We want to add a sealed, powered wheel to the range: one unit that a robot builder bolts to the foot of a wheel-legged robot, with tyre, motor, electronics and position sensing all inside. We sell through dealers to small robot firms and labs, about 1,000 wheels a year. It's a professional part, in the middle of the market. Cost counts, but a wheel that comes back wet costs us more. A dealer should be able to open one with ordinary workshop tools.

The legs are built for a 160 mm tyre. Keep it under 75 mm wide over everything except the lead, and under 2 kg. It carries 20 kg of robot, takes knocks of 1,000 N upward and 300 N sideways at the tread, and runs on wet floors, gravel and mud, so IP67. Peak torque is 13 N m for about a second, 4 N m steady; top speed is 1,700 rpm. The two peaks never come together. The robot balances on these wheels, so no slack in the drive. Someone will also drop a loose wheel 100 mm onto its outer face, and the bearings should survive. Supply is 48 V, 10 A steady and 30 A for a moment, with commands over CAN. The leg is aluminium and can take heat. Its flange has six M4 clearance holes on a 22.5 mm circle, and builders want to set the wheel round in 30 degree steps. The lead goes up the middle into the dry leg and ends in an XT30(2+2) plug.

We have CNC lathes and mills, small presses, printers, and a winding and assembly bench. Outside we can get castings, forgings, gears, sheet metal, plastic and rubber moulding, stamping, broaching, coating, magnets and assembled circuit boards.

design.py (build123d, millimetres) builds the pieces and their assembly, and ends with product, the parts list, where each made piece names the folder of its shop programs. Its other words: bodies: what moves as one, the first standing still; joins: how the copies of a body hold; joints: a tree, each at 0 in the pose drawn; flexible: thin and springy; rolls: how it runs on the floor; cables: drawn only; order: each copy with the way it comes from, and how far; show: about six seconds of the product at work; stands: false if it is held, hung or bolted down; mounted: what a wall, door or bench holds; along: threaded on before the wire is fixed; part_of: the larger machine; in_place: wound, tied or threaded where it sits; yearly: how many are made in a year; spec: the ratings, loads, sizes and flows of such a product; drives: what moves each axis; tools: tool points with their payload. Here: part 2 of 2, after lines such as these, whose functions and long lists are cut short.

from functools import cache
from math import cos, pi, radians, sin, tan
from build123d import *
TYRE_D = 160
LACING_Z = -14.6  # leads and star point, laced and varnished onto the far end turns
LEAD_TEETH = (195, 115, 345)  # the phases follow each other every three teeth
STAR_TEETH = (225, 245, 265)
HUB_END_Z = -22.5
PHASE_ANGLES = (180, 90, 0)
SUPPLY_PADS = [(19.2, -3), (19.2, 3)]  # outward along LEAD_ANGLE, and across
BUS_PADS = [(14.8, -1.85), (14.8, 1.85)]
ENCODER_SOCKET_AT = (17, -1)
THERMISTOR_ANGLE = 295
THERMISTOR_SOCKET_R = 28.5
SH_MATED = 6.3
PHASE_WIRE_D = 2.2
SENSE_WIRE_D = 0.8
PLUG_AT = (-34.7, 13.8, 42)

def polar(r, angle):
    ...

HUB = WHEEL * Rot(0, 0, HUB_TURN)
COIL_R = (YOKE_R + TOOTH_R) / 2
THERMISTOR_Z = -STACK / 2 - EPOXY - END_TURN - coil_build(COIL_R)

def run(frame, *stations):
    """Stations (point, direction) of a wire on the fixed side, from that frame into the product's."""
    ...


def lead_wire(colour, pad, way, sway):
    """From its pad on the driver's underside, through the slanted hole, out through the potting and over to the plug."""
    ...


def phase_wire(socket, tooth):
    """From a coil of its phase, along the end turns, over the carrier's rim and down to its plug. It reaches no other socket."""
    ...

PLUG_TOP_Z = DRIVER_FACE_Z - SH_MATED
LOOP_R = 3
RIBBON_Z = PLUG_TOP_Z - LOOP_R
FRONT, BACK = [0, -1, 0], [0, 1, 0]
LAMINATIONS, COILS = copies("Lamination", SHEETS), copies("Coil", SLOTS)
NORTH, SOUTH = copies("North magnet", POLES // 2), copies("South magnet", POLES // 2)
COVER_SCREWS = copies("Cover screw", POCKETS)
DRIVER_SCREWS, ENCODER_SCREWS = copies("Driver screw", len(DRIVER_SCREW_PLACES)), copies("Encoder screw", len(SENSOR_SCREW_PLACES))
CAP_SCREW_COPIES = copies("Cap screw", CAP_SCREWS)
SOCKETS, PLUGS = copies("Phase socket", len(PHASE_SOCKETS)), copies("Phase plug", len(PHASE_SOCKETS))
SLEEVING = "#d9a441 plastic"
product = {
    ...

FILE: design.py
    # Rails: 48 V from the robot, 10 A steady and 30 A at peak, by the plug and the red and black wires (16 AWG) to the driver's J1 and its 30 A fuse;
    #   3.3 V, 0.15 A, from the driver's converter U3 to its logic and, by the ribbon, to the encoder.
    # Motor: the driver's bridge Q1 to Q6, by three sleeved phase leads that plug into J5 to J7; 18 A rated, 60 A for two seconds.
    # Encoder: SPI by the six-wire ribbon to J3. Thermistor: by its pair to J4. Commands: CAN by the green and white wires (26 AWG) to J2.
    # There is no brake or stop button in the wheel: the robot's stop cuts the 48 V. If the wheel is braking then, the driver's comparator
    #   shuts the gates at 58 V, and its clamp D1 takes the winding's energy. The gates also shut when CAN falls silent.
    "cables": [
        lead_wire("red", SUPPLY_PADS[0], [((9.4, -0.1, 11.6), (-1, 0.2, 1.4))], [((-7, 2.4, 40.5), (-3, 1.4, 1)), ((-21, 5.5, PLUG_AT[2]), (-4, 1, 0))]),
        lead_wire("black", SUPPLY_PADS[1], [((6, 2.4, 10.4), (-1, 0.3, 0.7))], [((-7.5, 4.9, 40.5), (-3, 1.2, 1)), ((-21, 7.9, PLUG_AT[2]), (-4, 1, 0))]),
        lead_wire("green", BUS_PADS[0], [((5, -0.9, 9.4), (-1, 0, 0.7))], [((-7.6, 9.3, 42), (-3, 1.8, 1.5)), ((-21, 11.9, 43.5), (-1, 0.05, 0))]),
        lead_wire("white", BUS_PADS[1], [((1, -1.6, 10.1), (-1, -1.1, 1.1))], [((-7.6, 7.2, 37.5), (-3, 1.2, 1)), ((-21, 9.2, 39.5), (-1, 0.2, 0.1))]),
        *[phase_wire(*ends) for ends in zip(PHASE_ANGLES, LEAD_TEETH)],
        {"d": PHASE_WIRE_D, "finish": SLEEVING, "through": run(HUB, *[((*polar(COIL_R, a), LACING_Z), (*polar(1, a + 90), 0)) for a in STAR_TEETH])},
        # The ribbon's loop in the bore lets its plug be drawn out past the hub's end
        {"d": SENSE_WIRE_D, "finish": "grey plastic", "through": run(
            HUB, ((0, 0, HUB_END_Z + SH_MATED), (0, 0, 1)), ((-LOOP_R, 0, RIBBON_Z), (0, 0, 1)), ((-LOOP_R, 0, 0), (0, 0, 1)), ((0, 0, LOOP_R), (1, 0, 0)), ((LOOP_R, 0, 0), (0, 0, -1)),
            ((LOOP_R, 0, RIBBON_Z + LOOP_R), (0, 0, -1)), ((2 * LOOP_R, 0, RIBBON_Z), (1, 0, 0)),
            ((ENCODER_SOCKET_AT[0] - LOOP_R, ENCODER_SOCKET_AT[1], RIBBON_Z), (1, 0, 0)), ((*ENCODER_SOCKET_AT, PLUG_TOP_Z), (0, 0, 1)))},
        *[{"d": SENSE_WIRE_D, "finish": "black plastic", "through": run(
            HUB * Rot(0, 0, THERMISTOR_ANGLE), ((COIL_R - 2, y, THERMISTOR_Z - 0.4), (-1, 0, 0)), ((THERMISTOR_SOCKET_R + 4, y, THERMISTOR_Z - 0.4), (-1, 0, 0)),
            ((THERMISTOR_SOCKET_R, y, THERMISTOR_Z + 3.6), (0, 0, 1)), ((THERMISTOR_SOCKET_R, y, PLUG_TOP_Z), (0, 0, 1)))} for y in (-0.5, 0.5)],
    ],
    "order": [
        {"put": ["Hub-1"]},
        {"group": "stator", "steps": [
            {"put": LAMINATIONS[:1]},
            *[{"put": [sheet], "from": BACK, "travel": 10} for sheet in LAMINATIONS[1:]],
            {"put": ["Core insulation-1"], "in_place": "poured"},  # sprayed on as powder and fused
            *[{"put": [c], "in_place": "wound"} for c in COILS],
            {"put": ["Thermistor-1"], "from": BACK, "travel": 10}]},
        {"put": ["@stator"], "from": BACK, "travel": 40},
        {"put": ["Locking pin-1"], "from": FRONT, "travel": 30},
        {"put": ["Thermal pad-1"], "from": BACK, "travel": 35},
        {"group": "driver", "steps": [{"put": ["Driver board-1"]}, {"put": ["Encoder socket-1", "Thermistor socket-1", *SOCKETS], "from": BACK, "travel": 10}]},
        # The lead, soldered to the underside at the bench, goes ahead of the board through the slanted hole, and is drawn on as the board follows
        {"put": ["@driver"], "from": BACK, "travel": 35},
        {"put": DRIVER_SCREWS, "from": BACK, "travel": 35},
        {"put": ["Encoder plug-1", "Thermistor plug-1", *PLUGS], "from": BACK, "travel": 30},  # the ribbon has come down the bore and out through the cross hole
        {"group": "rotor", "steps": [
            {"put": ["Shell-1"]},
            {"put": ["Tyre-1"], "in_place": "poured"},  # pressed round the primed shell and vulcanised
            {"put": ["Rotor ring-1"], "from": FRONT, "travel": 35},
            {"put": NORTH, "from": FRONT, "travel": 35},
            {"put": SOUTH, "from": FRONT, "travel": 35},
            {"put": ["Shell bearing inner ring-1", "Shell bearing outer ring-1"], "from": BACK, "travel": 20}]},
        # Its bearing slides along a hollow 20 mm mandrel that stands in the hub's bore, round the ribbon, and holds the air gap from before the magnets reach the stator
        {"put": ["@rotor"], "from": BACK, "travel": 55},
        {"put": ["Lock nut-1"], "from": BACK, "travel": 15},
        {"group": "encoder", "steps": [{"put": ["Encoder board-1"]}, {"put": ["Encoder socket-2"], "from": FRONT, "travel": 10}, {"put": ["Encoder plug-2"], "from": FRONT, "travel": 10}]},
        {"put": ["@encoder"], "from": BACK, "travel": 15},
        {"put": ENCODER_SCREWS, "from": BACK, "travel": 10},
        {"group": "cap", "steps": [
            {"put": ["End cap-1"]},
            {"put": ["Encoder magnet-1"], "from": FRONT, "travel": 15},
            {"put": ["Cap O-ring-1"], "from": FRONT, "travel": 10},
            {"put": ["Bumper-1"], "from": BACK, "travel": 10}]},
        {"put": ["@cap"], "from": BACK, "travel": 15},
        {"put": CAP_SCREW_COPIES, "from": BACK, "travel": 20},
        {"put": ["Wave washer-1"], "from": FRONT, "travel": 25},
        {"group": "cover", "steps": [
            {"put": ["Cover-1"]},
            {"put": ["Cover bearing inner ring-1", "Cover bearing outer ring-1"], "from": BACK, "travel": 15},
            {"put": ["Shaft seal-1"], "from": FRONT, "travel": 15},
            {"put": ["O-ring-1"], "from": BACK, "travel": 10}]},
        {"put": ["@cover"], "from": FRONT, "travel": 30},
        {"put": COVER_SCREWS, "from": FRONT, "travel": 25},
        {"put": ["Wire seal-1"], "in_place": "poured"},
        {"put": ["Plug-1", "Plug sleeve-1"], "from": FRONT, "travel": 20},
    ],
    "show": [{"move": {"wheel": 270}, "seconds": 2}, {"move": {"wheel": -180}, "seconds": 2.5}, {"move": {"wheel": 0}, "seconds": 1.5}],
    "spec": {
        "size": [TYRE_D, None, TYRE_D],
        "grams": 1800,
        "volts": 48,
        "watts": 480,
        "ip": 67,  # of the wheel; the plug lies dry inside the leg
        "mates": [["Hub-1", "PCD 22.5"]],
        "loads": [{"joint": "wheel", "newton_metres": 13}, {"on": "Tyre-1", "newtons": 1000, "way": [0, 0, 1], "at": [0, 0, 0]}, {"on": "Tyre-1", "newtons": 300, "way": BACK, "at": [0, 0, 0]}],
    },
}
